**Background**

Fire brigades and the fire crews of refineries, depots and tunnels need to bring a strong jet close to a fire without sending people there. They want a tracked firefighting robot: radio-controlled, fed by hoses from a fire engine, carrying a remotely aimed water monitor and cameras. We expect to sell 100 a year. It is a middle-priced product: cost matters, but after stability and reliability.

**Goals**

- Throw 80 L/s at 1.0 MPa, measured at the monitor's inlet.
- Reach 70 m in still air at 35° elevation, up to 40° either side of ahead.
- At other aims, throw as much as the robot can safely hold, also while creeping forward.
- Aim 80° to each side, and from 25° below level to 80° above. Adjust from jet to a 100° fog.
- Drive at 1.3 m/s, climb 30°, mount a 150 mm kerb and pull 2,000 N of hose on dry, level ground.
- Give the operator a view from 1.3 m above the ground.
- Work for 2.5 hours on a charge.

**Constraints**

- Mass at most 400 kg. Length at most 1,600 mm. It must pass a door 900 mm wide and 2,000 mm high.
- Hoses are DN80 with KYK80 couplings. The engine gives 1.2 MPa there, and may surge to 1.6 MPa.
- It must not tip or slide on level ground at any aim, nor after loss of power or radio.
- It stands in 300 mm of water, under spray and radiant heat.
- A stop button must be within reach from behind.
- The maker is a special-vehicle builder with its own cutting, forming, welding, machining, finishing and assembly. Its suppliers offer castings, forgings, mouldings, extrusions, gears, rubber, hydraulics, drives and electronics.

**Design reasoning**

**What the jet does to a light vehicle**

The recoil governs the design. Water leaves the nozzle at an estimated 37 m/s, so 80 kg/s × 37 m/s gives 3.0 kN. I size the structure for 3.6 kN; a surge in the supply brings 4.2, for which welds and castings still have to be worked out before release.

The monitor's tilt axis ends up 852 mm above the ground, so a level full jet overturns with 3.6 × 0.852 = 3.07 kN m. A 350 kg robot weighs 3.43 kN. With its centre of mass an estimated 458 mm ahead of the last road wheel, it resists with 1.57 kN m.

Weight alone can't solve this. A level jet to the side, over a track edge 367 mm from the middle, needs 3.07 / 0.367 = 8.4 kN, or about 850 kg. Outriggers would hold it, but not while it creeps forward.

So the water is matched to the aim. A butterfly control valve in the main pipe gives the monitor only the pressure that the robot can bear. An on-off valve would leave a weak jet at every low aim, so the disc has a positioner and a table of angles. It is wide open from 35° elevation within 45° of ahead, and from 45° at full pan. Level and ahead it stands at 33°, for an estimated 50 L/s.

**Keeping the jet low and the weight forward**

Every millimetre of monitor height adds to the tipping moment. Standard DN80 pipe elbows have a radius of about 114 mm. Two of them lie between main pipe and tilt axis, and would raise it by some 108 mm. I use investment-cast 304 bends of 60 mm radius here, and of 66 mm in the return bend. At 100 robots a year wax tooling is affordable, and flanges and bosses come with the casting. Their 6 mm wall sees 1.6 × 41.5 / 6 = 11 MPa at 1.6 MPa.

The 48 V, 24 kg battery sits in the nose, 965 mm ahead of the last wheel, where it adds 227 N m against tipping.

**Two hoses, one waterway**

One 80 mm hose would carry 80 L/s at 16 m/s. Two halve the speed and cut the friction to about a quarter. They meet in a cast fork behind the sheet cover, with a check valve at each inlet. The pedestal is bolted through the deck into two beams, so the recoil goes into the hull and not the deck sheet.

**Monitor joints and nozzle**

The jet's line crosses both the pan and the tilt axis, so recoil doesn't try to turn them. It does bend the joints, and loads the tilt joint's bearings most: 3.6 kN acts 144 mm from the far one of two bearings that are 45 mm apart, so the near one carries 3.6 × 144 / 45 = 11.5 kN. A surge makes it 4.2 × 144 / 45 = 13.4 kN. The 6916 bearings are rated at 24 kN static.

Each axis has a 50:1 worm drive giving 3.55 × 50 × 0.45 = 80 N m, against an estimated 24 N m from the nozzle's weight. The worm's lead angle of 4.6° makes it self-locking, so the aim stays without power.

The nozzle's barrel, body, sleeve and baffle are turned from aluminium and hard anodised, the body only inside. A fixed baffle spreads the water into a cone; a sleeve sliding 50 mm gathers it into a jet. The sleeve rides on PTFE-bronze bands, so its hard coat never touches the body.

**Tracks, wheels and drives**

Steel-cored rubber tracks are bought. Seven twin road wheels a side ride on sprung trailing arms between two 5 mm S355 plates. Rigid wheels would be simpler, but would lift off on rubble and lose grip. The last arm has a stiffer spring, because it also bears the track's pull, and a steel stop that keeps its wheel off the sprocket. Arms are investment cast, 14 to a robot. The 36 wheel discs are gravity die cast, which their quantity justifies.

A straight gear motor across the hull doesn't fit: the motor with brake and encoder is 243 mm long, and half the bay is 213 mm. The motors therefore lie lengthwise on right-angle 20:1 reducers. Each gives 7.7 × 20 × 0.94 = 145 N m at the sprocket, whose pitch radius is 95.5 mm. Both tracks pull 3,040 N continuously. A 30° slope takes 1,720 N plus rolling drag. A separate bearing housing keeps track tension off the reducer.

To hold the full jet at 35°, the sprockets need 2.95 kN × 0.0955 / 2 = 141 N m each. That is 7.0 N m at a motor rated 7.7, and 141 / (20 × 0.94) = 7.5 when it creeps forward.

**A hull that stays dry**

The belly is one bent 4 mm sheet, welded to 5 mm sides. A bolted frame with separate boxes would have more seams under water. The hull's parts are laser cut and bent, sawn or turned, with no tooling to pay for. The cross bars' journals and the housings' seats are milled after welding, so weld distortion doesn't misalign the tracks. Foam gaskets close deck and panel, and steel rings limit their squeeze. The switch panel's lower edge stands about 355 mm above the ground.

**Seeing, wiring and stopping**

A fixed mast high enough for the view would be more exposed while driving. A tube inside a square column lifts the camera head by 300 mm. Other cameras look from the nose and along the nozzle.

One wrapped loom rises to the monitor in a free loop, which allows the pan travel without a slip ring. Leads to the monitor, mast and pipework have sealed plugs; the hatch's three pass through glands. The mast's lead is coiled inside the column.

Two stop buttons in series apply the track brakes and cut the other drives. The one on the tail sits below and between the hoses, so a second faces rearward from the back of the mast column, above them. It has a box of its own, as the lift tube leaves no room inside the column. The data antenna stands on the other side of the deck, out of the hand's way. After 0.5 s without a valid radio message, the control board stops the robot in the same way. A spring closes the valve, but about 1,100 mm² stays open through holes and gap. This feeds the spray head that cools the robot, and a weak jet flows until the engine's pump stops.

**Assembly and service**

The welded hull takes its reducers, motors and bearing housings first. Track frames are built aside and slid onto the cross bars, then the tracks and outer wheels go on. Next come electrics, tail panel, deck with mast, pipework, the mast's stop box, and the monitor as one unit on four bolts. Cover, battery, hatch and guards follow. Under the hatch, two clamp screws free the battery, and the electrics trays can follow it out.

**Check against the brief**

Three changes called for below are still missing from the model that follows: the nozzle's longer stem, the controller's limits for creeping, and the valve table's limits for wet ground and sideways surges, which hold up its release.

- Flow: missed by estimate. I expect 78 to 79 L/s as a jet, slightly short. The gap between nozzle body and baffle has to grow by more than 80 / 78, or 3%, as the losses ahead of it grow too; the flow test sets the length of the longer stem.
- Throw of 70 m: to be tested; 80 m estimated. The full-pressure sector of 45° from 35° up covers the one asked for.
- Other aims: to be tested, as the valve's table is only worked out. Creeping forward against the full jet at 35° takes 2.95 kN. That leaves 0.09 of the motors' continuous 3.04 for rolling drag, which is too little, so the controller has to limit it to short moves. For longer ones it has to ease the jet until recoil and drag stay within 3.04 kN. For any move it also has to keep them within the ground's grip, once that is measured.
- Aim: met, 90° to each side, −28° to 90°, against 80° and −25° to 80°. Fog: about 120° by estimate, to be tested.
- Tipping, steady supply: at 35° the robot holds 1.57 / (0.852 cos 35° − 0.677 sin 35°) = 5.1 kN against 3.6. Level and ahead it holds 1.57 / 0.852 = 1.8 kN against 3.6 × (50 / 80)² = 1.4. To be tested, as the hull's lean on its springs takes a few percent off it.
- Tipping in a surge: to be tested. A jump from 1.15 to 1.6 MPa at the couplings raises 3.0 kN to 4.2 before the valve reacts. At 30° a 350 kg robot would tip at 1.57 / (0.852 cos 30° − 0.677 sin 30°) = 3.9 kN, so the valve's table is laid out for 1.6 MPa at 350 kg and opens fully ahead only from the 35° asked for, where it holds 5.1. Lower and sideways aims lose some flow for it. Level and ahead a surge gives 4.2 × (50 / 80)² = 1.6 kN against 1.8. Level and sideways, with an estimated 45 L/s, it gives 4.2 × (45 / 80)² = 1.3 against 3.43 × 0.367 / 0.852 = 1.5. The margin is about a tenth, and the lean takes its few percent from that. On hard ground, though, the tread bears only to 342 mm until its rubber gives. That leaves 3.43 × 0.342 / 0.852 = 1.4, so the table has to cut the sideways flow further.
- Sliding: missed on wet ground, as long as its friction isn't known. In a surge the full jet at 35° needs friction of 3.44 / (3.43 + 2.41) = 0.59. At 30°, where up to 3.9 kN is allowed, it may be 3.38 / (3.43 + 1.95) = 0.63. Dry ground should give 0.7; wet ground is to be tested. Fire grounds are mostly wet, so the table also has to keep the recoil within the friction measured there, which may cost flow and throw at 35° too.
- Loss of power or radio: to be tested. Without power the spring-closed valve leaves an estimated 0.9 kN of recoil. The worst aim, sideways and 28° below level, tips the robot at 3.43 × 0.342 / (0.852 cos 28° + 0.474 sin 28°) = 1.2 kN. Not to slide at that aim, it needs friction of 0.79 / (3.43 − 0.42) = 0.26, which the test on wet ground has to confirm. Loss of radio triggers the same stop.
- Speed: met, 0.6 m a turn × 152 rpm = 1.52 m/s against 1.3.
- Slope and pull: met by the motors. At a friction of 0.7 the ground allows 2,400 N of pull. Grip on the slope is to be tested.
- Kerb: to be tested. I estimate 130 to 160 mm, so 150 may fail. If it does, the idler has to sit further forward, for a flatter climb, on a longer track that adds some mass.
- View: met, camera axis at 1,474 mm with the mast up, against 1,300.
- Mass: to be tested. I specify 350 kg, but my sum by groups is 394 kg, which leaves little room; the sum has to be redone piece by piece before release, and the first robot must be weighed.
- Size: met, about 1,446 mm long, 828 wide and 1,471 high over the aerials, against 1,600, 900 and 2,000.
- Run time: 3.36 kWh allows 1.34 kW on average; to be tested.
- Couplings: met, two KYK80 rated at the surge's 1.6 MPa.
- Stop button: met by the one on the mast column. It is 746 mm above the ground, clears the hose couplings by about 130 mm and lies 230 mm ahead of their ends. The tail's faces rearward too, about 390 mm above the ground, but below and between the hoses, so its reach must be tried with both hoses charged.
- Water and heat: to be tested. The shaft seals run under water.
- Cost: not costed; this has to be done before release.

Two more weak spots remain. The full jet can't be thrown level. And the sleeve's actuator may need 2,470 N of its 2,500 by the worst estimate, so the first nozzle needs a flow test, with the longer stem fitted. Unless that shows a clearly smaller force, a stronger actuator has to go in.

design.py (build123d, millimetres) builds the pieces and their assembly, and ends with product, the parts list, where each made piece names the folder of its shop programs. Its other words: bodies: what moves as one, the first standing still; joins: how the copies of a body hold; joints: a tree, each at 0 in the pose drawn; stops: copies that meet at the end of a range; loops: pins that close a linkage; couples: gears, screws, belts and cables; followers: pushed along until they touch; rolls: how it runs on the floor; springs: their two ends; cables: drawn only; order: each copy with the way it comes from, and how far; show: about six seconds of the product at work; along: threaded on before the wire is fixed; yearly: how many are made in a year; spec: the ratings, loads, sizes and flows of such a product; drives: what moves each axis; tools: tool points with their payload. Part 1 of 6:

FILE: design.py
"""Tracked firefighting robot with an 80 L/s monitor. The nose points to -y, the robot's left side to +x."""

from collections import defaultdict
from math import acos, asin, atan, atan2, cos, degrees, dist, hypot, pi, radians, sin, tan

from build123d import *


PITCH = {3: 0.5, 4: 0.7, 5: 0.8, 6: 1, 8: 1.25, 10: 1.5, 12: 1.75}  # ISO 261 coarse
CLEAR = {3: 3.4, 4: 4.5, 5: 5.5, 6: 6.6, 8: 9, 10: 11, 12: 13.5}  # ISO 273 medium
G14, G12, G3 = (13.157, 1.337), (20.955, 1.814), (87.884, 2.309)  # ISO 228 pipe threads: diameter, pitch
GLAND_PITCH = 1.5  # EN 60423
LEAD_IN = 0.8  # chamfer on milled journals and pilots
SOCKET_D, LOOM_SOCKET_D, SOCKET_L, LOOM_SOCKET_L, PLUG_L, LOOM_PLUG_L = 16, 20, 10, 14, 30, 48  # IEC 61076 M12 connectors, and the loom's M17: the thread in the wall, and lengths
BONDED_SEALS = {6: (6.7, 11, 1), 8: (8.7, 14, 1), 12: (12.7, 18, 1.5), 16: (16.7, 24, 1.5)}

# Hull
HULL_W, SIDE_T, BELLY_T, BELLY_R = 436, 5, 4, 6
BAY_W = HULL_W - 2 * SIDE_T
DECK_Z, DECK_W, DECK_L, DECK_T, GASKET_T, RIM_T = 454, 446, 1220, 4, 2, 6
FOAM_T, STOP_RINGS = 3, {10: 20, 8: 14, 4: 8}  # closed-cell EPDM, squeezed to GASKET_T, where the screws bear on steel rings
WALL_Z = DECK_Z - DECK_T - GASKET_T - RIM_T
BELLY_Z, NOSE_Y, TAIL_Y = 120, -605, 688
HULL_LINE = [(NOSE_Y, WALL_Z), (NOSE_Y, 222), (-497, BELLY_Z), (590, BELLY_Z), (TAIL_Y, 215), (TAIL_Y, 340), (DECK_L / 2, WALL_Z)]
HATCH_W, HATCHES = 364, [(-572, -286), (-214, -45), (-5, 120), (160, 570)]
DECK_ROW, DECK_SEAM, SEAM_GAP = (-160, -60, 60, 160), -254, 1
DECK_SCREWS = [(x, -540 + 120 * k) for x in (-200, 200) for k in range(10)] + [(x, y) for x in DECK_ROW for y in (-588, -272, -228, 588)]
BILGE, BREATHER = (0, 560), (-140, 60)  # a plug in the floor drains the hull, and a membrane under the cover vents it
TOW_EYE, TOW_HOLE, TOW_T = (660, 148), 24, 12  # takes a 2 t shackle
BEAM_W, BEAM_H, BEAM_YS = 40, 25, (-25, 140)
PEDESTAL_BOLTS = [(x, y) for x in (-95, 95) for y in BEAM_YS]
RAIL, RAIL_X, RAIL_FROM, RAIL_TO = 16, 150, -305, 100
RAIL_Z = BELLY_Z + BELLY_T + RAIL
BAR_D, BARS = 30, [(-325, 280), (125, 280)]  # cross bars that carry the track frames
BAR_JOURNAL = 24  # the journals, their shoulders and the bearing housings' seats are finished on the welded hull
PANEL_W, PANEL_H, PANEL_T, PANEL_CUT, PANEL_DROP = 200, 104, 2, (164, 62), 58
PANEL_SCREWS = [(x, y) for x in (-91, -30, 30, 91) for y in (-42, 42)]
# The key stands 84 from the stop button, clear of a palm
PANEL_HOLES = {"Stop button": (22, -8, 22), "Key switch": (-62, -9, 22), "Charge socket": (-22, -8, 24), "Push button": (-64, 19, 16), "Pilot lamp": (-38, 19, 16)}

# Pipe cover
COVER_T, COVER_R, COVER_W, COVER_FRONT, COVER_REAR = 2, 2, 376, -248, 292
COVER_Z, SKIRT_Z, CROWN_W, CROWN_FRONT, RISER_HOLE = 590, 500, 160, -95, 108
TONGUE_W, TONGUE_SHORT = RISER_HOLE - 2, 25  # fills the slot by which the cover slides forward off the riser
GROMMET_HOLE, GROMMET_DOWN = 40, 70
CLEAT, CLEAT_T = 20, 10
CLEATS = [(x, COVER_FRONT + COVER_T + CLEAT_T / 2) for x in (-85, 85)] + [(x, COVER_REAR - COVER_T - CLEAT_T / 2) for x in (-165, 165)]
SIDE_CLEAT_Y = 250

# Tracks and wheels; places are (y, z)
TRACK_X, TRACK_W, TRACK_PITCH, TRACK_T, CARCASS_T, CORD, HORN_H = 312, 150, 60, 27, 12, 7.5, 16
WHEEL_D, END_D, ROLLER_D = 125, 176, 80
WHEELS = [(-385 + 150 * k, TRACK_T + WHEEL_D / 2) for k in range(7)]
SPROCKET, IDLER, APPROACH = (575, 236), (-589, 278), (-505, 139)
TOP_SLOPE = atan2(SPROCKET[1] - IDLER[1], SPROCKET[0] - IDLER[0])
ROLLERS = [(y, IDLER[1] + (y - IDLER[0]) * tan(TOP_SLOPE) + (END_D - ROLLER_D) / 2 / cos(TOP_SLOPE)) for y in (-248, 60, 428)]
TEETH, SPROCKET_T, TOOTH_H, TOOTH_ROOT, TOOTH_TIP, SPROCKET_PCD, SPROCKET_BORE = 10, 15, 13, 22, 10, 88, 64
HUB_D, HUB_W, AXLE_END, DISC_BORE = 56, 56, 65, 16
RIM_IN, RIM_OUT, RIM_WALL, WEB_T, DISC_HUB_D = 30, 62, 8, 8, 28  # from the track's middle plane
WEB_OUT, DRAFT = RIM_OUT - 5, 2
WHEEL_AXLE = dict(start=-AXLE_END, outer=[(15.96, -27.5), (20.01, -14), (26, 14), (20.01, 27.5), (15.96, AXLE_END)])
APPROACH_AXLE = dict(start=-AXLE_END, outer=[(15.96, -27.5), (20.01, -16), (25, 16), (20.01, 27.5), (15.96, AXLE_END)])
ROLLER_AXLE = dict(start=-AXLE_END, outer=[(15.96, -28.2), (20.01, -21.7), (23, 21.7), (20.01, 28.2), (15.96, AXLE_END)])
ROLLER_COLLAR, ROLLER_BEARING_W = ROLLER_AXLE["outer"][2], 7

# Suspension
PLATE_T, PLATE_GAP = 5, 44
PLATE_OUT = PLATE_GAP / 2 + PLATE_T
ARM_REACH, ARM_T, ARM_BOSS_D, ARM_BOSS_W, ARM_LUG_D, ARM_LUG_T = (85, -70), 22, 28, 41.6, 18, 10
PIVOTS = [(y - ARM_REACH[0], z - ARM_REACH[1]) for y, z in WHEELS]
CRANK, FRONT_CRANK = ((30, 52), 157), ((66, -20), 110)  # lug from the pivot, and the damper's angle
DAMPER_L, DAMPER_BUMP, DAMPER_SAG, SPRING_SEATS, SPRING_D, SPRING_WIRE = 140, 28, 3, (24, 122), 31, 5
PIVOT_END, PIVOT_SCREW_L = PLATE_OUT - 0.2, 16  # a screw at each end clamps its plate to the pin's shoulder, so both plates bear the arm's side load
PIVOT_PIN = dict(start=-PIVOT_END, outer=[(11.96, -PLATE_GAP / 2), (15.95, PLATE_GAP / 2), (11.96, PIVOT_END)], edge=0.3)
DAMPER_PIN = dict(start=-PLATE_OUT, outer=[(7.96, -PLATE_GAP / 2), (9.95, PLATE_GAP / 2), (7.96, PLATE_OUT)])
FRAME_SPACER = dict(start=-PLATE_GAP / 2, outer=[(20, PLATE_GAP / 2)], bore=[(CLEAR[10], PLATE_GAP / 2)])
SEAT_D, APPROACH_SEAT = 32, 47  # bored in both plates: for the rollers' F6804 bearings and the cross bars' sleeves, and for the approach wheel's hub
BAR_SLEEVE = dict(start=-PLATE_OUT, outer=[(SEAT_D + 0.05, -PLATE_GAP / 2), (37, PLATE_GAP / 2), (SEAT_D - 0.05, PLATE_OUT - 0.5)], bore=[(BAR_JOURNAL, PLATE_OUT - 0.5)], edge=0.3)
BAR_SHOULDER, BAR_END = TRACK_X - PLATE_OUT, TRACK_X + PLATE_OUT - 1
CROSS_BAR = dict(start=-BAR_END, outer=[(BAR_JOURNAL - 0.2, -BAR_SHOULDER), (BAR_D, BAR_SHOULDER), (BAR_JOURNAL - 0.2, BAR_END)], edge=0)
APPROACH_HUB = dict(start=-HUB_W / 2, outer=[(APPROACH_SEAT + 0.05, -PLATE_GAP / 2), (51, PLATE_GAP / 2), (APPROACH_SEAT - 0.05, HUB_W / 2)], bore=[(42, -16), (37, 16), (42, HUB_W / 2)])
LAST_ARM_LIFT, STOP_LEVER, ARM_STOP = 13, 50, (24, 15, 16)  # the last arm's steel stop: width, thickness, tenon
TENON_T, TENON_PLAY = 13, 0.2  # the tenons of stop and tension block are milled, as rolled plate strays 0.6 in thickness
SPRING_COILS, REAR_SPRING = 10, (6, 7)  # wire and coils on the last arm, which also bears the track's pull
BUSH_GRIP = 0.04  # oversize in an H7 seat
SLIDER_L, SLIDER_H, SLIDER_RIB, SLIDER_R, SLACK, TAKE_UP = 58, 58, 6, 7, 25, 10
BLOCK_T, BLOCK_H, BLOCK_TENON, JACK_L, SPANNER_W = 15, 44, 30, 65, 44
FORK_TOP, FORK_BRIDGE, ROLLER_LAND, SAG_ROOM = 60, 10, 20.5, 22  # the bridge closes the idler's fork, so that both prongs bear a blow
FORK_TIES = [(IDLER[0] + 5, IDLER[1] + s * 46) for s in (-1, 1)] + [(-480, 215)]  # bolted spacers that make one frame of the idler's fork
BLOCK_Y = IDLER[0] + SLIDER_L / 2 + SLACK + PLATE_T + BLOCK_T / 2

# Guards
GUARD_X, GUARD_Y, GUARD_Z, GUARD_LEAN, GUARD_T, GUARD_RIM = 414, 5, 318, -1.7, 3, 19
GUARD_L, GUARD_R, GUARD_RAKE, GUARD_WAIST, GUARD_CREASE, GUARD_LOBE, LOBE_BEND = 1330, 60, 48, (180, 152), 160, 56, 15
POST, POST_L, POSTS = 20, GUARD_X - GUARD_T - TRACK_X - PLATE_OUT - 3, (-310, 0, 370)
TIES = [tuple(Vector(GUARD_Y, GUARD_Z) + Vector(u, -GUARD_T - POST / 2).rotate(Axis.Z, GUARD_LEAN))[:2] for u in POSTS]
RESTS = [(PIVOTS[k][0] - 65, 213) for k in (1, 3, 6)]  # lower posts, on which the guard leans

# Track drive; z is the distance from the robot's middle plane
HOUSING_PCD, HOUSING_SPIGOT, FIBRE_T = 106, 90, 0.4
REDUCER_FACE = BAY_W / 2 - FIBRE_T
INNER_BEARING_Z, SPIGOT_ROOM = 209, 1
HOUSING = dict(start=203, outer=[(HOUSING_SPIGOT - 0.05, HULL_W / 2), (124, TRACK_X - PLATE_OUT)], bore=[(79.98, 273), (72, TRACK_X - PLATE_OUT)])
DRIVE_SHAFT = dict(start=150, outer=[(34.97, 208), (40.01, 227), (48, 255), (40.01, 274), (39.97, 336)])
KEY_L, SHAFT_KEYS = 45, [(35, 10, 179), (40, 12, 311)]  # DIN 6885 A, 8 high: shaft, width, middle
HUB_KEYWAY, WHEEL_KEYWAY = (12, 23.3), (6.05, 42.8)  # width, and depth from the axis
SPROCKET_HUB = dict(start=273, outer=[(51, 275), (55, 288), (SPROCKET_BORE - 0.05, TRACK_X + SPROCKET_T / 2), (110, 331), (60, 337)], bore=[(40, 337)])
END_WASHER = dict(start=337, outer=[(48, 343)], bore=[(CLEAR[12], 343)])
MOTOR_X, MOTOR_FLANGE, MOTOR_FACE, MOTOR_PCD, REDUCTION = 80, 130, 85, 145, 20

# Electrics in the hull
BATTERY, BATTERY_Y, BATTERY_Z = (300, 205, 230), -450, 185  # in the nose, where it lifts straight out through the hatch
CLAMP_T, CLAMP_W, CLAMP_FOOT, CLAMP_SCREWS, TRAY_LIP = 3, 50, 28, [(-168, 0), (168, 0)], 28
SOCKET_XS, SOCKET_Z, SOCKET_H, FUSE_HOLDER = (120, 76, -76, -120), 175, 8, (36, 60, 36)  # on the battery's back: auxiliary, minus, plus, charge
TRAY_T, TRAY_W = 6, 340
POWER_TRAY, SIGNAL_TRAY = (-125, 95), (-303, -137)
TRAY_SCREW_YS = {POWER_TRAY: (-115, 15), SIGNAL_TRAY: (-294, -147)}  # within an arm's reach of the hatch
RAIL_HOLES = [*TRAY_SCREW_YS[POWER_TRAY], *TRAY_SCREW_YS[SIGNAL_TRAY]]
DRIVE_Y, CONTACTOR_Y, SIGNAL_Y = -5, 35, -222
MODULES = {  # size, places; each has two ears along y
    "Servo drive": ((90, 150, 55), [(95, DRIVE_Y), (-95, DRIVE_Y)]), "Contactor": ((56, 60, 70), [(0, CONTACTOR_Y)]),
    "Converter": ((70, 120, 40), [(-105, SIGNAL_Y)]), "Data radio": ((40, 100, 28), [(70, SIGNAL_Y)]), "Video radio": ((40, 120, 36), [(118, SIGNAL_Y)])}
EAR, EAR_T = 14, 3
CONTROL_BOARD, MONITOR_BOARD, BOARD_T, BOARD_MARGIN, STANDOFF_H = (110, 140), (96, 96), 1.6, 6, 8
BOARD_HOLES = {(w, h): [(u * (w / 2 - BOARD_MARGIN), v * (h / 2 - BOARD_MARGIN)) for u in (-1, 1) for v in (-1, 1)] for w, h in (CONTROL_BOARD, MONITOR_BOARD)}
CONTROL_BOARD_AT = (-10, SIGNAL_Y)
CONTROL_PLUGS = {"supply": (-47, 34), "drives": (-48, 6), "beacon": (-48, -24), "right lamp": (-48, -48), "left lamp": (30, -63), "radio": (48, -48), "video": (48, -32),
                 "pressure": (48, -18), "lift": (48, -2), "throttle": (48, 17), "dome": (48, 40), "monitor": (-21, 62), "stop": (9, 63), "panel": (30, 63)}
MONITOR_PLUGS = {"valve": (29, 41), "sleeve motor": (0, 41), "sleeve sensor": (-28, 41), "pan limit": (-28, -41), "tilt motor": (0, -41), "tilt limit": (28, -41),
                 "pan motor": (41, 20), "loom": (41, -16), "camera": (-41, -20)}

# Deck fittings
LAMPS, LAMP_D, LAMP_H = [(-141, -538), (141, -538)], 80, 48
CAMERA_Y, CAMERA_H, CAMERA_D, CAMERA_L, CAMERA_FLATS, CAMERA_SCREWS, BRACKET_T = -552, 74, 72, 88, 72, (-13, 13), 3
CAMERA_CAP = (68, 28)  # its rear cap: diameter and length
BEACON, ANTENNAS = (-162, 462), {"Data antenna": ((-130, 385), 430, 855), "Video antenna": ((-162, 530), 565, 1015)}  # place, coil, tip
DECK_GLANDS, APRON_H = [(-141, -470), (0, -455), (141, -470)], 34
LOOM_SOCKET, COVER_SOCKETS = (-55, -108), {"pressure": (140, 42), "throttle": (140, 95)}  # under the cover

# Mast
MAST, MAST_W, MAST_WALL, MAST_H, MAST_R = (114, 373), 75, 3, 439, 6
LIFT_W, LIFT_WALL, LIFT_FROM, LIFT_TO, LIFT_STROKE = 60, 2, 72, 544, 300
MAST_FOOT_T, MAST_BOLTS, MAST_CABLE = 12, [(-24, 0), (24, 0), (0, -24), (0, 24)], (-20, -20)
MAST_LEADS, MAST_LEAD_HOLE, DOUBLER = [(MAST_CABLE[0], s * MAST_CABLE[1]) for s in (-1, 1)], 23, (128, 170, 6)
# Tube to EN 10219 is 67.65 to 70.35 inside and has a weld bead in the middle of one side. Shoe and collar clear both; shims under the shoe's glides
# are picked to leave 0.2 of play in each tube, and set screws centre the collar
SHOE_W, SHOE_T, GLIDES, GLIDE_T, SHIM_T = 62.8, 12, [(-13, -6), (13, -6)], 2, 1
COLLAR_PLUG, COLLAR_L, COLLAR_SCREWS, BEAD_ROOM = 67, 22, [(-20, -12), (20, -12)], 1.5
HEAD_PLATE_D, HEAD_PLATE_T, DOME_PCD, MOUNT_H = 136, 15, 126, 15
DOME_D, DOME_SEAM, DOME_CENTRE, DOME_SLOT = 114, 55, 144, 52
# The second stop button's box, on the column's back and above the hoses: width and depth, wall, height of its middle, and the lead's socket in the deck.
# Its screws end in the column beside the paths of the lift shoe's glides
STOP_BOX, STOP_BOX_T, STOP_BOX_Z, STOP_SOCKET = (64, 58), 4, 290, (114, 476)
STOP_BOX_SCREWS, STOP_LID_SCREWS = [(x, y) for x in (-24, 24) for y in (-39, 39)], [(x, y) for x in (-25, 25) for y in (-25, 25)]

# Pipework
PIPE_Z, PIPE_D, BEND_D, BEND_BORE, BEND_R, ELBOW_LEG, OUTLET_LEG = 536, 89, 95, 83, 60, 48, 12
PAN_Y, FORK_Y, FORK_TRUNK, FORK_BRANCH, FORK_ANGLE = -30, 400, 70, 185, 20
BASE_T, BASE_W, SADDLE_Y, SADDLE_W, CHEEK_H = 8, 230, 175, 144, 55
BASE_SPAN = (BEAM_YS[0] - 20, SADDLE_Y + 20)
# The monitor's elbow is piloted and bolted to the pedestal's flange. The full jet straight up puts 940 N m on the joint, and 7.2 kN on an M10 that is preloaded to 18
FOOT_Y, FOOT_FLANGE, FOOT_R, FOOT_PILOT, PEDESTAL_T = PAN_Y + BEND_R + ELBOW_LEG, (136, 102, 14), 12, (90, 9), 15
FOOT_BOLTS, FOOT_DOWEL, DOWEL = [(x, y) for x in (-57, 57) for y in (-33, 33)], [(-58, 0)], (4, 12)
TONGUE_SCREWS = [(x, FOOT_Y + PEDESTAL_T / 2) for x in (-42, 42)]
ARCH_Y, ARCH_T, ARCH_W, ARCH_FOOT, ARCH_SCREWS = 548, 5, 250, 52, [(-112, 512), (112, 512)]
DECK_NUTS, CLINCH_HOLE = [*ARCH_SCREWS, *[(0, CAMERA_Y + y) for y in CAMERA_SCREWS]], 8.7
THROTTLE_Y, THROTTLE_LEAN, THROTTLE_CASE = 264, 20, ((-64, 22), 66, (62, 140))  # under the cover; its actuator along the pipe, across, and along the stem
THROTTLE_HALF, TRANSMITTER_L = FORK_Y - FORK_TRUNK - THROTTLE_Y, 48
POSITIONER, POSITIONER_Z, POSITIONER_GLAND = (50, 36, 28), 118, (12, 10)  # on the actuator's front end: its case, its place along the stem, and its gland
THROW_PAN, THROW_TILT, WIDE_OPEN = 45, 35, 90  # the rated jet is thrown at this elevation, and sweeps so far to each side
# Laid out so that a robot of 350 kg bears a surge to 1.6 MPa at the couplings.
# For pan within so many degrees of ahead: the disc's angle at each elevation, with straight lines between, and wide open above the last
THROTTLE_TABLE = {THROW_PAN: {-28: 24, -15: 27, 0: 33, 10: 38, 20: 46, 25: 54, 28: 61, 30: 68, THROW_TILT: WIDE_OPEN},
                  60: {-28: 23, -15: 25, 0: 30, 10: 34, 20: 41, 25: 45, 30: 52, 33: 59, 36: 70, 40: WIDE_OPEN},
                  90: {-28: 18, -15: 20, 0: 25, 10: 30, 20: 35, 30: 44, 35: 50, 38: 58, 42: 72, 45: WIDE_OPEN}}
# Closed by its spring after a stop or a fault, the disc leaves 1,100 mm2 open for a weak jet and the cooling spray
DISC_T, DISC_GAP, DISC_HOLE_D = 8, 0.5, 10
DISC_HOLES = [(u * x, v * z) for x, z in ((13, 7.5), (13, 22.5), (27, 7.5)) for u in (-1, 1) for v in (-1, 1)]
WATER_D = 68  # bore of the swivels and the nozzle
INLET_NIPPLE = dict(start=0, outer=[(BEND_D, 40), (G3[0], 64)], bore=[(BEND_BORE, 74, 25), (74, 64)])

# Monitor swivels; z runs from the spigot's flange into the housing
PAN_Z, PAN_POSE, TILT_POSE, SWIVEL_L, SWIVEL_D, FLANGE_D, FLANGE_T = 650, 1.5, 3, 108, 120, 144, 6
PAN_LEG, RETURN_R, TILT_STUB = 34, 66, 6
TILT_Z, RETURN_LEG = PAN_Z + SWIVEL_L + PAN_LEG + BEND_R, SWIVEL_L + TILT_STUB
PAN_RANGE, TILT_RANGE = (-90, 90), (-28, 90)
# Two 6916 bearings, 45 apart, C0 24 kN: the full jet puts 11.5 kN on one of them, and 10 bar 4.8 kN of thrust
RACE_ZS, RACE_W, HOUSING_END, SCREW_SEAT_Z, WATER_SEAL_Z, WEATHER_SEAL_Z = (25, 70), 16, 99, 94, 95, 14
CLIP_Z, SPIGOT_FOOT = RACE_ZS[1] + RACE_W, PIPE_Z + BEND_R - PAN_Z
SPIGOT = [(FLANGE_D, FLANGE_T), (89.4, 22), (87, RACE_ZS[0]), (80.01, 91), (78, 99), (78, 75.5, 103)]  # its nose enters the O-ring at 17 degrees
PAN_SPIGOT = dict(start=SPIGOT_FOOT, outer=[(BEND_D, 0), *SPIGOT], bore=[(BEND_BORE, WATER_D, SPIGOT_FOOT + 30), (WATER_D, SPIGOT[-1][-1])])
TILT_SPIGOT = dict(start=-TILT_STUB, outer=[(BEND_D, 0), *SPIGOT], bore=[(BEND_BORE, WATER_D, 6), (WATER_D, SPIGOT[-1][-1])])
RING_THREAD, RING_THREAD_END, BEND_PILOT, BEND_PCD, BEND_SCREW_COUNT = (112, 1.5), 23, 87, 100.2, 12
BEND_COUNTERBORE = 9.6  # for M5 cap screws; its drill passes through the bearings' seat
SWIVEL_RING = dict(start=7, outer=[(SWIVEL_D, 14), (RING_THREAD[0], RING_THREAD_END), (109, RACE_ZS[0] - 0.1)], bore=[(91.4, 90, 9), (90, 21), (102, RACE_ZS[0] - 0.1)])
SWIVEL_HOUSING = dict(start=14, outer=[(SWIVEL_D, HOUSING_END), (BEND_PILOT - 0.05, HOUSING_END + 5)],
                      bore=[(RING_THREAD[0], RING_THREAD_END + 3), (110, CLIP_Z), (102, CLIP_Z + 3), (82, 91.3), (78.4, HOUSING_END + 5)])
PAD_ANGLES, PAD_R, SWITCH_T, SWITCH_SCREW_ZS = (-53, -127), 64, 16, (28, 78)
FLAG_R, STOP_LUG_W, OVERRUN = 66, 16, 1.5  # magnets in the flange work the limit switch; so many degrees on, a screw's head meets the housing's lug
MODULE, WHEEL_TEETH, WORM_D, WORM_Z, WORM_L, FACE_W, BACKLASH, THROAT_R = 2, 50, 25, 55, 44, 14, 0.16, 18
LEAD_ANGLE = degrees(atan(MODULE / WORM_D))
WHEEL_PCD = MODULE * WHEEL_TEETH / cos(radians(LEAD_ANGLE))
WORM_Y = (WHEEL_PCD + WORM_D) / 2
WHEEL_HUB = dict(start=RACE_ZS[0] + RACE_W, outer=[(88, RACE_ZS[0] + RACE_W + 2), (92, RACE_ZS[1] - 2), (88, RACE_ZS[1])], bore=[(80.06, RACE_ZS[1])])
BOX_L, BOX_W, BOX_BACK, BOX_WAIST, BOX_PILOT, BOX_SCREWS = 108, 52, 82, 66, (42, 4), [(x, y) for x in (-20, 20) for y in (-20, 20)]
BOX_RECESS = BOX_PILOT[1] + 0.4  # deeper than the pilots, so that cap and motor mount seat on their flanges alone
JOURNAL_W = 11
JOURNAL_Z = BOX_L / 2 - BOX_PILOT[1] - JOURNAL_W
WORM_TIP, WORM_CHAMFER = WORM_D + 2 * MODULE, 3
WORM = dict(start=-76, outer=[(14.9, -JOURNAL_Z - JOURNAL_W), (15.01, -JOURNAL_Z), (19.5, -WORM_L / 2), (19.5, WORM_TIP, WORM_CHAMFER - WORM_L / 2), (WORM_TIP, WORM_L / 2 - WORM_CHAMFER),
                              (WORM_TIP, 19.5, WORM_L / 2), (19.5, JOURNAL_Z), (15.01, JOURNAL_Z + JOURNAL_W), (11.97, 76)])
BRACKET_SCREWS = [(x, WORM_Z + z) for x in (-22, 22) for z in (-18, 18)]
MOUNT_FLANGE, MOUNT_T, GEARMOTOR_PCD, SET_SCREW_Z, CAP_T = 10, 25, 32, -60, 6
CAN_W, CAN_L, CAN_SCREW_Z, CAN_SEAL_Z, CAN_HOLE_Z = 50, 181, 14, 21.4, 167
MOTOR_MOUNT = dict(start=-BOX_PILOT[1], outer=[(BOX_PILOT[0] - 0.05, 0), (73, MOUNT_FLANGE), (45.9, 17), (44.9, MOUNT_T)], bore=[(29, 1 - BOX_PILOT[1]), (20, MOUNT_T - 3), (25.05, MOUNT_T)])
MOTOR_CAN = dict(start=MOUNT_FLANGE, outer=[(72, CAN_L)], bore=[(47, 46, MOUNT_FLANGE + 0.5), (46, 17), (46, 45, 18.5), (45, 157), (36, CAN_L - 4), (0, CAN_L)], edge=0)
WORM_CAP = dict(start=0.05 - BOX_PILOT[1], outer=[(BOX_PILOT[0] - 0.05, 0), (73, CAP_T)], bore=[(29, 1 - BOX_PILOT[1]), (17, CAP_T - 7), (22, CAP_T)])
KNOB = dict(start=61, outer=[(26, 71), (42, 83)], bore=[(12, 83)], edge=1)
SPRAY_X, BOSS_D, BOSS_H, GAUGE_ANGLE = -128, 36, 56, 78  # the gauge stands forward, clear of the riser at full elevation
SPRAY_STUB = dict(start=-13, outer=[(G12[0], 0), (32, 40), (G12[0], 54)], bore=[(12, 54)])
SPRAY_HEAD = dict(start=-14, outer=[(G12[0], 0), (40, 30), (34, 42), (22, 64.5), (16.05, 70)], bore=[(12, 62.5), (0, 70)])
SPRAY_CAP = dict(start=56, outer=[(56, 67), (56, 50, 70)], bore=[(52, 23, 64.5), (16, 70)])
SPRAY_JETS, SPRAY_JET_D, SPRAY_JET_Z = 12, 2.5, 61  # inside the cap, whose cone turns them 30 degrees down into an umbrella of 1.7 L/s, or 0.8 with the throttle closed
VALVE_H = 92
JBOX, JBOX_WALL, JBOX_FLOOR, JBOX_AT, JBOX_LID_T, JBOX_PLATE_T = (130, 134, 55), 6, 12, (15, 170), 4, 5
JBOX_SOCKET_Z = 41
JBOX_SOCKETS = {"valve": (90, -30), "sleeve motor": (90, 0), "sleeve sensor": (90, 30), "pan limit": (-90, -30), "tilt motor": (-90, 0), "tilt limit": (-90, 30),
                "pan motor": (0, 20), "loom": (0, -20), "camera": (180, 20)}  # the wall's angle, and the place along it
JBOX_LID_SCREWS = [(x, y) for x in (-58, 58) for y in (-60, 60)]
JBOX_SCREWS = [(x, y) for x in (-25, 25) for y in (-40, 40)]

# Nozzle; z runs from the tilt axis along the jet
SPIDER_D, SPIDER_T, STEM_PILOT, BODY_THREAD = 77, 15, 3, (80, 2)
SPOUT_Z = BEND_R + OUTLET_LEG
SPOUT_D, SPOUT_FACE, SPOUT_PILOT, SPOUT_SEAL_Z, SPOUT_PCD, SPOUT_DOWEL, BARREL_COLLAR = 120, 16, 75, 23, 110, [(43, 0)], 18  # the nozzle's piloted flange
NOZZLE_FLANGE = dict(start=0, outer=[(BEND_D, 8), (SPOUT_D, SPOUT_FACE), (SPOUT_PILOT - 0.1, SPOUT_FACE + 12)], bore=[(BEND_BORE, WATER_D, 9), (WATER_D, SPOUT_FACE + 12)])
BARREL_D, BARREL_FOOT, BARREL_RINGS = 100, SPOUT_Z + SPOUT_FACE, (131, 190, 196)
BARREL = dict(start=BARREL_FOOT, outer=[(SPOUT_D, BARREL_FOOT + BARREL_COLLAR), (BARREL_D, 200), (BARREL_D, 96, 210), (96, 235)],
              bore=[(SPOUT_PILOT + 1.4, SPOUT_PILOT, BARREL_FOOT + 2), (SPOUT_PILOT, BARREL_FOOT + 13), (WATER_D, 192), (SPIDER_D, 202), (BODY_THREAD[0], 226.5), (90, 233), (90, 91.5, 235)])
# The water leaves the sharp edge of the baffle's flat back as a cone of 120 degrees: 80 L/s with 1.0 MPa at the monitor's inlet
BODY_D, SLEEVE_BORE, SLEEVE_D = 89.8, 90.4, 112
NOSE_D, NOSE_Z = 89, 352  # ahead of its band the body is relieved, so that the sleeve can't rock against it
MOUTH_D, MOUTH_Z = 112, 375  # behind the baffle the sleeve's bore opens, with a lead-in for the seal, and gathers the jet without choking it
NOZZLE_BODY = dict(start=207, outer=[(BODY_THREAD[0], 227), (BODY_D, NOSE_Z), (BODY_D, NOSE_D, NOSE_Z + 2), (NOSE_D, 390)], bore=[(WATER_D, 384.5), (WATER_D, 87, 390)])
SLEEVE = dict(start=261, outer=[(104, SLEEVE_D, 269), (SLEEVE_D, 320), (SLEEVE_D, 146, 392), (146, 149, 400), (149, 428), (149, 142, 435)],
              bore=[(SLEEVE_BORE, MOUTH_Z), (SLEEVE_BORE, 92, MOUTH_Z + 2), (92, MOUTH_D, MOUTH_Z + 10), (MOUTH_D, 422), (MOUTH_D, 118, 435)])
FOG_TEETH, FOG_SLOT, FOG_DEPTH, GRIPS, GRIP_W, GRIP_R, GRIP_END = 36, 5, 11, 12, 20, 60, 378  # the flutes end where the cutter's reach does
SEAL_GROOVES = {230.5: 86.9, 331: 87.1}  # place and floor
# The sleeve rides on two PTFE-bronze bands behind a wiper, so its hard-anodised bore never touches the body: bore, outside, width and place
BAND_T, BAND_W, BAND_PLAY = 1.5, 9.7, 0.2
SLEEVE_BAND = (BODY_D + BAND_PLAY, BODY_D + BAND_PLAY + 2 * BAND_T, BAND_W, 269)
BODY_BAND = (SLEEVE_BORE - BAND_PLAY - 2 * BAND_T, SLEEVE_BORE - BAND_PLAY, BAND_W, 339)
WIPER = (BODY_D - 0.2, 98, 3.7, 263)
FOG, JET = -25, 25  # drawn back, the sleeve's teeth stand in the cone; pushed out, its bore gathers the cone into a jet
STEM = dict(start=NOZZLE_BODY["start"] - STEM_PILOT, outer=[(16, 392)])
BAFFLE = dict(start=388, outer=[(22, 405), (70, 408), (70, 60, 412)], bore=[(16.05, 392), (CLEAR[8], 412)], edge=0)
ACTUATOR_ROLL, ACTUATOR_SEAT, ACTUATOR_SPAN, ACTUATOR_SCREWS, ROD_R, ROD_PIN_Z = 195, 48, (136, 246), (146, 172), 66, 302
ROD_SCREWS, ROD_TOP, ROD_IN = [(0, ROD_PIN_Z + z) for z in (-12, 12)], 75, 42
ACTUATOR_BACK, ACTUATOR_PLUGS = ACTUATOR_SEAT + 72, [(x, ACTUATOR_SPAN[0] + 23) for x in (-10, -30)]
JET_CAMERA_R, JET_CAMERA_Z, CUFF_T, CUFF_WALL, CUFF_EAR, CUFF_ANGLES = 122, 150, 20, 6, 22, (-32, 32)
CUFF_Z, CUFF_SCREW = JET_CAMERA_Z - CAMERA_L / 2 + CAMERA_CAP[1] - CUFF_T, [(JET_CAMERA_R + CAMERA_CAP[0] / 2 + CUFF_WALL + 6, CUFF_T / 2)]
BARREL_FLAT = (ACTUATOR_SPAN[0], 212)  # the actuator bears on its rear step

UP, DOWN = (Align.CENTER, Align.CENTER, Align.MIN), (Align.CENTER, Align.CENTER, Align.MAX)


# ---------------------------------------------------------------- features that many pieces share

def polar(r, angle, about=(0, 0)):
    return about[0] + r * cos(radians(angle)), about[1] + r * sin(radians(angle))


def bolt_circle(d, count, start=0, about=(0, 0)):
    return [polar(d / 2, start + 360 * k / count, about) for k in range(count)]


def level(z):
    return Plane.XY.offset(z)


def under(z):
    return Plane((0, 0, z), (1, 0, 0), (0, 0, -1))


def radial(r, angle):
    """The plane that touches a cylinder about Z; its y runs along the cylinder."""
    return Plane((*polar(r, angle), 0), (*polar(1, angle + 90), 0), (*polar(1, angle), 0))


def half_section(start, outer, bore=(), edge=0.5):
    """Sketch of a turned piece. A run is (diameter, end) or, for a cone, (from, to, end); square outside corners are chamfered."""
    def chain(runs):
        ends = [start, *(run[-1] for run in runs)]
        return [p for run, z in zip(runs, ends) for p in ((run[0] / 2, z), (run[-2] / 2, run[-1]))]
    points = [Vector(p) for p in dict.fromkeys(chain(outer) + chain(bore or [(0, outer[-1][-1])])[::-1])]
    corners = []
    for a, p, b in zip(points[-1:] + points, points, points[1:] + points[:1]):
        u, v = (p - a).normalized(), (b - p).normalized()
        broken = edge and p.X > 0 and u.cross(v).Z > 0.999 and min((p - a).length, (b - p).length) > 1.5 * edge
        corners += [p - u * edge, p + v * edge] if broken else [p]
    with BuildSketch(Plane.XZ, mode=Mode.PRIVATE) as section:
        Polygon(*corners, align=None)
    return section.sketch


def outline(points, plane=Plane.XY):
    """Sketch of a polygon; a third number rounds that corner."""
    turn = sum(a[0] * b[1] - b[0] * a[1] for a, b in zip(points, points[1:] + points[:1]))
    with BuildSketch(plane, mode=Mode.PRIVATE) as shape:
        Polygon(*[p[:2] for p in points[::1 if turn > 0 else -1]], align=None)
        for r in sorted({p[2] for p in points if len(p) == 3}):
            fillet([v for v in shape.vertices() if any(p[2:] == (r,) and dist(p[:2], (v.X, v.Y)) < 1e-4 for p in points)], r)
    return shape.sketch


def strip(line, t, r, plane=Plane.YZ):
    """Section of a bent sheet that lies to the left of the line, with inside radius r."""
    points = [Vector(p) for p in line]
    ways = [(b - a).normalized() for a, b in zip(points, points[1:])]
    near, far = [], []
    for p, u, v in zip(points, ways[:1] + ways, ways + ways[-1:]):
        q = p + Vector(-u.Y - v.Y, u.X + v.X) * (t / (1 + u.dot(v)))
        turn = u.cross(v).Z
        near.append((p.X, p.Y, r + t * (turn > 0))[:3 if turn else 2])
        far.append((q.X, q.Y, r + t * (turn < 0))[:3 if turn else 2])
    return outline(near + far[::-1], plane)


def past_bend(plane, y, angle, t, r):
    """The outer face of a flange that is bent down from the plane at y."""
    return Plane(plane.location * Pos(0, y, -r - t) * Rot(-angle, 0, 0) * Pos(0, 0, r + t))


def bend(plane, x0, x1, y, angle, t, r):
    """Adds a bend from x0 to x1 at the sheet's edge y, and gives the flange's plane."""
    edge = Plane(plane.from_local_coords((0, y, 0)), plane.x_dir, -plane.y_dir)
    revolve(outline([(x0, -t), (x1, -t), (x1, 0), (x0, 0)], edge), Axis(plane.from_local_coords((0, y, -r - t)), -plane.x_dir), angle)
    return past_bend(plane, y, angle, t, r)


def holes(plane, points, d, depth):
    with Locations(*[plane.location * Pos(*p) for p in points]):
        Cylinder(d / 2, depth, align=DOWN, mode=Mode.SUBTRACT)


def tapped(plane, points, d, depth):
    """Blind threads, with the tap drill's run-out below them."""
    holes(plane, points, d, depth)
    holes(plane, points, d - PITCH[d], depth + 2 * PITCH[d])


def boss(plane, d, height, points=((0, 0),)):
    with Locations(*[plane.location * Pos(*p) for p in points]):
        Cylinder(d / 2, height, align=UP)


def groove(d0, d1, z0, z1):
    revolve(half_section(z0, [(d1, z1)], [(d0, z1)], 0), Axis.Z, mode=Mode.SUBTRACT)


def ring_groove(bore, d, width, z):
    groove(bore, d, z - 0.15, z + width + 0.15)


def seal_recess(face, pilot):
    """Round the root of a pilot: squeezes a 2 mm O-ring to 1.5."""
    holes(face, CENTRE, pilot + 5.4, 1.5)


def pad(x0, x1, y0, y1, r=0, plane=Plane.XY):
    return outline([(x, y, r)[:3 if r else 2] for x, y in ((x0, y0), (x1, y0), (x1, y1), (x0, y1))], plane)


def square(w, h, r=0, plane=Plane.XY):
    return pad(-w / 2, w / 2, -h / 2, h / 2, r, plane)


def slot(a, b, w, plane=Plane.XY):
    with BuildSketch(plane, mode=Mode.PRIVATE) as shape:
        SlotCenterPoint(((a[0] + b[0]) / 2, (a[1] + b[1]) / 2), b, w)
    return shape.sketch


def keyseat(d, w, length, z):
    return slot((0, z - (length - w) / 2), (0, z + (length - w) / 2), w, radial(d / 2, 0))


def keyway(w, depth):
    return pad(0, depth, -w / 2, w / 2)


def wrap(circles):
    """A taut band round circles (centre, radius), anticlockwise: each with the angles at which the band meets and leaves it."""
    leave = [degrees(atan2(b[1] - a[1], b[0] - a[0]) - acos((r - s) / dist(a, b))) for (a, r), (b, s) in zip(circles, circles[1:] + circles[:1])]
    return [(c, r, on, on + (off - on) % 360) for (c, r), on, off in zip(circles, leave[-1:] + leave, leave)]


def band(circles, grow=0, plane=Plane.XY):
    arcs = [[polar(r + grow, a, c) for a in (on, (on + off) / 2, off)] for c, r, on, off in wrap(circles)]
    with BuildSketch(plane, mode=Mode.PRIVATE) as shape:
        with BuildLine():
            for arc, following in zip(arcs, arcs[1:] + arcs[:1]):
                ThreePointArc(*arc)
                Line(arc[-1], following[0])
        make_face()
    return shape.sketch


def disc(d, plane=Plane.XY):
    with BuildSketch(plane, mode=Mode.PRIVATE) as shape:
        Circle(d / 2)
    return shape.sketch


def hexagon(flats, plane=Plane.XY):
    return outline(bolt_circle(flats / cos(pi / 6), 6), plane)


CENTRE, FOUR_SIDES = [(0, 0)], (0, 90, 180, 270)


# ---------------------------------------------------------------- hull

TAIL_UP = (Vector(0, *HULL_LINE[-1]) - Vector(0, *HULL_LINE[-2])).normalized()
PANEL_SEAT = Plane(Vector(0, *HULL_LINE[-1]) - TAIL_UP * PANEL_DROP, (-1, 0, 0), (0, TAIL_UP.Z, -TAIL_UP.Y))


def make_belly():
    with BuildPart() as belly:
        extrude(strip(HULL_LINE, BELLY_T, BELLY_R), BAY_W / 2, both=True)
        extrude(square(*PANEL_CUT, 6, PANEL_SEAT), -BELLY_T, mode=Mode.SUBTRACT)
        holes(PANEL_SEAT, PANEL_SCREWS, 4, BELLY_T)
        holes(level(BELLY_Z + BELLY_T), [BILGE], 12, BELLY_T)
    return belly.part


def make_hull_side():
    with BuildPart() as side:
        extrude(outline([HULL_LINE[0], *[(*p, BELLY_R + BELLY_T) for p in HULL_LINE[1:-1]], HULL_LINE[-1]]), SIDE_T)
        holes(level(SIDE_T), BARS, BAR_D + 0.4, SIDE_T)
        holes(level(SIDE_T), [SPROCKET], HOUSING_SPIGOT, SIDE_T)
        holes(level(SIDE_T), bolt_circle(HOUSING_PCD, 6, 0, SPROCKET), CLEAR[8], SIDE_T)
    return side.part


def hatch_frame(t, screw_hole, bolt_hole):
    with BuildPart() as frame:
        extrude(pad(-HULL_W / 2, HULL_W / 2, NOSE_Y, DECK_L / 2, 2), t)
        for y0, y1 in HATCHES:
            extrude(pad(-HATCH_W / 2, HATCH_W / 2, y0, y1, 10), t, mode=Mode.SUBTRACT)
        holes(level(t), DECK_SCREWS, screw_hole, t)
        holes(level(t), PEDESTAL_BOLTS, bolt_hole, t)
    return frame.part


def make_hull_rim():
    return hatch_frame(RIM_T, 6, CLEAR[10])


def make_deck_gasket():
    return hatch_frame(FOAM_T, STOP_RINGS[10], STOP_RINGS[10])


def make_tow_lug():
    heel, toe = (Vector(p) for p in HULL_LINE[3:5])
    foot = [tuple(heel + (toe - heel) * share)[:2] for share in (0.08, 0.92)]
    with BuildPart() as lug:
        extrude(outline([foot[0], (TOW_EYE[0] + 25, TOW_EYE[1] - 25, 25), foot[1]]), TOW_T / 2, both=True)
        holes(level(TOW_T / 2), [TOW_EYE], TOW_HOLE, TOW_T)
    return lug.part


def make_deck_beam():
    with BuildPart() as beam:
        Box(BAY_W, BEAM_W, BEAM_H)
        tapped(level(BEAM_H / 2), {(x, 0) for x, _ in PEDESTAL_BOLTS}, 10, 17.5)
    return beam.part


def make_floor_rail():
    with BuildPart() as rail:
        extrude(pad(-RAIL / 2, RAIL / 2, RAIL_FROM, RAIL_TO), RAIL / 2, both=True)
        holes(level(RAIL / 2), [(0, y) for y in RAIL_HOLES], 6, RAIL)
    return rail.part


def make_cross_bar():
    with BuildPart() as bar:
        revolve(half_section(**CROSS_BAR), Axis.Z)
        chamfer([e for e in bar.edges() if abs(e.center().Z) > BAR_END - 0.1], LEAD_IN)
        for face in (level(BAR_END), under(-BAR_END)):
            tapped(face, CENTRE, 12, 24)
    return bar.part

def deck_plate(y0, y1):
    top = level(0)
    with BuildPart() as deck:
        extrude(pad(-DECK_W / 2, DECK_W / 2, y0, y1, 2), -DECK_T)
        holes(top, DECK_SCREWS, CLEAR[6], DECK_T)
        holes(top, PEDESTAL_BOLTS, CLEAR[10], DECK_T)
        holes(top, DECK_NUTS, CLINCH_HOLE, DECK_T)
        holes(top, [*LAMPS, *[(MAST[0] + x, MAST[1] + y) for x, y in MAST_BOLTS]], CLEAR[8], DECK_T)
        holes(top, [MAST], 13, DECK_T)
        holes(top, [(MAST[0] + x, MAST[1] + y) for x, y in MAST_LEADS], MAST_LEAD_HOLE, DECK_T)
        holes(top, [*DECK_GLANDS, BREATHER], 12, DECK_T)
        holes(top, [BEACON, *[a[0] for a in ANTENNAS.values()]], 16.3, DECK_T)
        holes(top, [*COVER_SOCKETS.values(), STOP_SOCKET], SOCKET_D, DECK_T)
        holes(top, [LOOM_SOCKET], LOOM_SOCKET_D, DECK_T)
    return deck.part


def make_deck():
    return deck_plate(DECK_SEAM + SEAM_GAP / 2, DECK_L / 2)


def make_hatch():
    return deck_plate(-DECK_L / 2, DECK_SEAM - SEAM_GAP / 2)


def make_mast_doubler():
    w, length, t = DOUBLER
    with BuildPart() as doubler:
        extrude(square(w, length, 20), t)
        holes(level(t), MAST_BOLTS, CLEAR[8], t)
        holes(level(t), MAST_LEADS, MAST_LEAD_HOLE - 3, t)
    return doubler.part


def make_cover_cleat():
    with BuildPart() as cleat:
        Box(CLEAT, CLEAT_T, CLEAT)
        holes(Plane.XZ.offset(CLEAT_T / 2), CENTRE, 5, CLEAT_T)
    return cleat.part


def facet(run):
    """A sloping face of the cover: its angle, what the bends above and below take of it, and its flat length."""
    angle = degrees(atan2(COVER_Z - SKIRT_Z, run))
    above, below = ((COVER_R + COVER_T) * tan(radians(a / 2)) for a in (angle, 90 - angle))
    return angle, above, below, hypot(run, COVER_Z - SKIRT_Z) - above - below


FRONT_RUN, SIDE_RUN = CROWN_FRONT - COVER_FRONT, (COVER_W - CROWN_W) / 2
CROWN_AHEAD = Plane((0, 0, COVER_Z), (-1, 0, 0), (0, 0, 1))
FRONT_FACET = past_bend(CROWN_AHEAD, -CROWN_FRONT - facet(FRONT_RUN)[1], facet(FRONT_RUN)[0], COVER_T, COVER_R)


def make_pipe_cover():
    t, r, seam, relief = COVER_T, COVER_R, 1.1, 4
    with BuildPart() as cover:
        edge, front = CROWN_W / 2 - facet(SIDE_RUN)[1], CROWN_FRONT + facet(FRONT_RUN)[1]
        extrude(outline([(edge, COVER_REAR), (edge, CROWN_FRONT + relief), (CROWN_W / 2 - relief, front), (relief - CROWN_W / 2, front), (-edge, CROWN_FRONT + relief), (-edge, COVER_REAR)], level(COVER_Z)), -t)
        # Front facet and skirt; the corner seams, which are welded and ground, are drawn open
        angle, above, below, flat = facet(FRONT_RUN)
        flare = SIDE_RUN / (above + flat + below)
        x0, x1 = (CROWN_W / 2 + (above + y) * flare - seam * hypot(1, flare) for y in (0, flat))
        slope = bend(CROWN_AHEAD, relief - CROWN_W / 2, CROWN_W / 2 - relief, -front, angle, t, r)
        extrude(outline([(-x0, 0), (x0, 0), (x1, flat), (-x1, flat)], slope), -t)
        skirt = bend(slope, -x1, x1, flat, 90 - angle, t, r)
        extrude(pad(-COVER_W / 2 + t, COVER_W / 2 - t, 0, SKIRT_Z - DECK_Z - below, 0, skirt), -t)
        # Side facets and skirts
        angle, above, below, flat = facet(SIDE_RUN)
        flare = FRONT_RUN / (above + flat + below)
        x0, x1 = (-CROWN_FRONT + (above + y) * flare - seam * hypot(1, flare) for y in (0, flat))
        for s in (1, -1):
            slope = bend(Plane((0, 0, COVER_Z), (0, -s, 0), (0, 0, 1)), -s * COVER_REAR, -s * (CROWN_FRONT + relief), edge, angle, t, r)
            extrude(outline([(-s * COVER_REAR, 0), (s * x0, 0), (s * x1, flat), (-s * COVER_REAR, flat)], slope), -t)
            skirt = bend(slope, -s * COVER_REAR, s * x1, flat, 90 - angle, t, r)
            extrude(pad(-s * COVER_REAR, -s * (COVER_FRONT + t + 0.3), 0, SKIRT_Z - DECK_Z - below, 0, skirt), -t)
        extrude(slot((0, PAN_Y), (0, COVER_REAR), RISER_HOLE, level(COVER_Z)), -t, mode=Mode.SUBTRACT)
        holes(FRONT_FACET, [(0, GROMMET_DOWN)], GROMMET_HOLE, t)
        holes(Plane.XZ.offset(-COVER_FRONT), [(x, DECK_Z + CLEAT / 2) for x, _ in CLEATS[:2]], CLEAR[5], t)
        holes(Plane.YZ.offset(COVER_W / 2), [(SIDE_CLEAT_Y, DECK_Z + CLEAT / 2)], CLEAR[5], COVER_W)
    return cover.part


def make_cover_end():
    inset, angle = COVER_T + 0.1, radians(facet(SIDE_RUN)[0])
    edge, corner = TONGUE_W / 2, COVER_R + COVER_T
    root = COVER_REAR - corner
    half = [(COVER_W / 2 - inset, DECK_Z), (COVER_W / 2 - inset, SKIRT_Z - inset * tan(pi / 4 - angle / 2), 3), (CROWN_W / 2 - inset * tan(angle / 2), COVER_Z - inset, 3)]
    with BuildPart() as end:
        extrude(outline(half + [(-x, *rest) for x, *rest in half[::-1]]), COVER_T)
        extrude(slot((0, DECK_Z - 10), (0, PIPE_Z), PIPE_D + 3), COVER_T, mode=Mode.SUBTRACT)
        holes(level(COVER_T), [(x, DECK_Z + CLEAT / 2) for x, _ in CLEATS[2:]], CLEAR[5], COVER_T)
        extrude(pad(-edge - COVER_T, edge + COVER_T, COVER_Z - corner - COVER_T, COVER_Z), COVER_T, mode=Mode.SUBTRACT)  # relief for the bend
        extrude(pad(-edge, edge, COVER_Z - corner - COVER_T, COVER_Z - corner), COVER_T)
        tongue = bend(level(COVER_T), -edge, edge, COVER_Z - corner, 90, COVER_T, COVER_R)
        extrude(pad(-edge, edge, 0, root - PAN_Y - TONGUE_SHORT, 0, tongue), -COVER_T)
        holes(tongue, [(0, root - PAN_Y)], RISER_HOLE, COVER_T)
        holes(tongue, [(x, root - y) for x, y in TONGUE_SCREWS], CLEAR[5], COVER_T)
    return end.part


def make_switch_panel():
    with BuildPart() as panel:
        extrude(square(PANEL_W, PANEL_H, 5), PANEL_T)
        holes(level(PANEL_T), PANEL_SCREWS, CLEAR[4], PANEL_T)
        for x, y, d in PANEL_HOLES.values():
            holes(level(PANEL_T), [(x, y)], d + 0.3, PANEL_T)  # IEC 60947-5-1 panel holes
        x, y, _ = PANEL_HOLES["Key switch"]
        extrude(pad(x - 1.6, x + 1.6, y, y + 12.95), PANEL_T, mode=Mode.SUBTRACT)
    return panel.part


def make_panel_gasket():
    with BuildPart() as gasket:
        extrude(square(PANEL_W, PANEL_H, 5), FOAM_T)
        extrude(square(*PANEL_CUT, 6), FOAM_T, mode=Mode.SUBTRACT)
        holes(level(FOAM_T), PANEL_SCREWS, STOP_RINGS[4], FOAM_T)
    return gasket.part


def ears(size, at=(0, 0)):
    return [(at[0], at[1] + s * (size[1] + EAR) / 2) for s in (-1, 1)]


def tray(span, board_holes=()):
    top = level(TRAY_T)
    with BuildPart() as plate:
        extrude(pad(-TRAY_W / 2, TRAY_W / 2, *span, 8), TRAY_T)
        holes(top, [(x, y) for x in (-RAIL_X, RAIL_X) for y in TRAY_SCREW_YS[span]], CLEAR[6], TRAY_T)
        holes(top, [p for size, places in MODULES.values() for at in places if span[0] < at[1] < span[1] for p in ears(size, at)], 4, TRAY_T)
        for at in board_holes:
            holes(top, [at], 3, TRAY_T)
    return plate.part


def make_power_tray():
    return tray(POWER_TRAY)


def make_signal_tray():
    return tray(SIGNAL_TRAY, [(CONTROL_BOARD_AT[0] + x, CONTROL_BOARD_AT[1] + y) for x, y in BOARD_HOLES[CONTROL_BOARD]])


def make_battery_tray():
    half = BATTERY[1] / 2 + 1 + CLAMP_T
    with BuildPart() as channel:
        extrude(strip([(-half, TRAY_LIP), (-half, -CLAMP_T), (half, -CLAMP_T), (half, TRAY_LIP)], CLAMP_T, CLAMP_T), BAY_W / 2, both=True)
        extrude(square(BATTERY[0] - 60, BATTERY[1] - 65, 15), -CLAMP_T, mode=Mode.SUBTRACT)
        holes(level(0), CLAMP_SCREWS, CLINCH_HOLE, CLAMP_T)
    return channel.part


def make_battery_clamp():
    x, top = BATTERY[0] / 2 + 0.5, BATTERY[2] + GASKET_T
    with BuildPart() as clamp:
        extrude(strip([(-x - CLAMP_FOOT, 0), (-x, 0), (-x, top), (x, top), (x, 0), (x + CLAMP_FOOT, 0)], CLAMP_T, CLAMP_T, Plane.XZ), CLAMP_W / 2, both=True)
        holes(level(CLAMP_T), CLAMP_SCREWS, CLEAR[6], CLAMP_T)
    return clamp.part


def make_battery_pad():
    with BuildPart() as foam:
        extrude(square(BATTERY[0] - 12, CLAMP_W - 4, 3), FOAM_T)
    return foam.part


def bare_board(size):
    with BuildPart() as board:
        extrude(square(*size), BOARD_T)
        holes(level(BOARD_T), BOARD_HOLES[size], 3.2, BOARD_T)
    return board.part


def make_control_board():
    return bare_board(CONTROL_BOARD)


def make_monitor_board():
    return bare_board(MONITOR_BOARD)


def make_camera_bracket():
    t, half, depth = BRACKET_T, CAMERA_FLATS / 2 + BRACKET_T, 56
    with BuildPart() as bracket:
        extrude(strip([(-half, CAMERA_H + 12), (-half, 0), (half, 0), (half, CAMERA_H + 12)], t, t, Plane.XZ), depth / 2, both=True)
        extrude(outline([(-depth / 2, 0), (depth / 2, 0), (depth / 2, 45), (11, CAMERA_H + 12, 8), (-11, CAMERA_H + 12, 8), (-depth / 2, 45)], Plane.YZ), half, both=True, mode=Mode.INTERSECT)
        edge = half - 2 * t - 1
        apron = bend(under(0), -edge, edge, depth / 2, 90, t, t)
        extrude(pad(-edge, edge, 0, APRON_H - 2 * t, 0, apron), -t)
        holes(Plane.YZ.offset(half), [(0, CAMERA_H)], CLEAR[6], 2 * half)
        holes(level(t), [(0, y) for y in CAMERA_SCREWS], CLEAR[6], t)
    return bracket.part


# ---------------------------------------------------------------- track frames, drawn in side view

CRANKS = [FRONT_CRANK] + [CRANK] * 6
LUGS = [(y + lug[0], z + lug[1]) for (y, z), (lug, _) in zip(PIVOTS, CRANKS)]
ANCHORS = [polar(DAMPER_L, angle, at) for at, (_, angle) in zip(LUGS, CRANKS)]
MAIN_WEB = [((0, 0), ARM_BOSS_D / 2 - 1), (ARM_REACH, 18)]
GUSSET = ((ARM_REACH[0] / 4, ARM_REACH[1] / 4), 12)  # fills the crook between web and crank, which bears the wheel's whole load when the damper bottoms
STOP_SEAT = Pos(*PIVOTS[-1]) * Rot(0, 0, wrap(MAIN_WEB)[0][2] + LAST_ARM_LIFT - 90) * Pos(STOP_LEVER, MAIN_WEB[0][1] + ARM_STOP[1] / 2)  # flat on the lifted web's upper flank
STOP_LOBE = [(*tuple((STOP_SEAT * Pos(u, v)).position)[:2], 6) for u, v in ((15, -16), (15, 14), (-8, 14))]


def sag_line(y):
    """The plates' upper edge between the rollers, where a slack track's horns pass."""
    return y, ROLLERS[0][1] + (y - ROLLERS[0][0]) * tan(TOP_SLOPE) + ROLLER_LAND - SAG_ROOM


def frame_plate(tail):
    """What both plates of a track frame have: the idler's fork, a lobe for each arm, a hump for each roller, and the pins' holes."""
    y, z = IDLER
    lobes = [p for py, pz in PIVOTS[1:] for p in ((py - 40, 192, 8), (py - 14, pz + 6), (py - 14, pz - 14, 13), (py + 14, pz - 14, 13), (py + 40, 192, 8))]
    top, head, front = level(PLATE_T / 2), y + SLIDER_L / 2 + JACK_L, y - SLIDER_L / 2 - TAKE_UP
    bridge = [(y - 36, z + 48, 12), (front - FORK_BRIDGE, z + 28, 20), (front - FORK_BRIDGE, z - 28, 20), (y - 36, z - 48, 12)]
    with BuildPart() as plate:
        with BuildSketch():
            add(outline([*bridge, (y, z - FORK_TOP, 20), (APPROACH[0] - 50, z - FORK_TOP, 10), (APPROACH[0] - 25, APPROACH[1] - 42, 30),
                         (PIVOTS[0][0] + 14, PIVOTS[0][1] - 22, 13), (PIVOTS[0][0] + 40, 192, 8), *lobes[:-2], *STOP_LOBE[:2], *tail, (*sag_line(head + 80), 40), (y, z + FORK_TOP, 20)]))
            for roller, tie in zip(ROLLERS, TIES):
                add(band([(roller, ROLLER_LAND), (tie, 14), ((tie[0] - 40, tie[1] - 40), 14), ((roller[0] + 10, roller[1] - 40), ROLLER_LAND)]))
            for places, d in ((BARS, SEAT_D), ([APPROACH], APPROACH_SEAT)):
                with Locations(*places):
                    Circle(d / 2 + 9)
        extrude(amount=PLATE_T / 2, both=True)
        extrude(pad(front, y + SLIDER_L / 2 + SLACK, z - SLIDER_H / 2 - 0.2, z + SLIDER_H / 2 + 0.2, SLIDER_R - 1), PLATE_T, both=True, mode=Mode.SUBTRACT)
        for seat, tenon in ((Pos(BLOCK_Y, z) * Rot(0, 0, 90), BLOCK_TENON), (STOP_SEAT, ARM_STOP[2])):
            extrude(square(tenon + TENON_PLAY, TENON_T + TENON_PLAY, 0, Plane(seat)), PLATE_T, both=True, mode=Mode.SUBTRACT)
        extrude(pad(head - TAKE_UP + 3, head + SLACK + 4, z - SPANNER_W / 2, z + SPANNER_W / 2, 4), PLATE_T, both=True, mode=Mode.SUBTRACT)  # a spanner reaches the tension bolt
        for py in (py for py, _ in PIVOTS[1:] if not any(py - 105 < ry < py for ry, _ in RESTS)):
            extrude(slot((py - 105, 226), (py - 45, 226), 34), PLATE_T, both=True, mode=Mode.SUBTRACT)  # mud falls out here
        holes(top, PIVOTS, 12, PLATE_T)
        holes(top, ANCHORS, 8, PLATE_T)
        holes(top, ROLLERS + BARS, SEAT_D, PLATE_T)
        holes(top, [APPROACH], APPROACH_SEAT, PLATE_T)
        holes(top, FORK_TIES + TIES + RESTS, CLEAR[10], PLATE_T)
    return plate.part


def make_outer_plate():
    return frame_plate([STOP_LOBE[2], (PIVOTS[-1][0] + 32, 200, 10), (*sag_line(PIVOTS[-1][0] + 32), 8)])
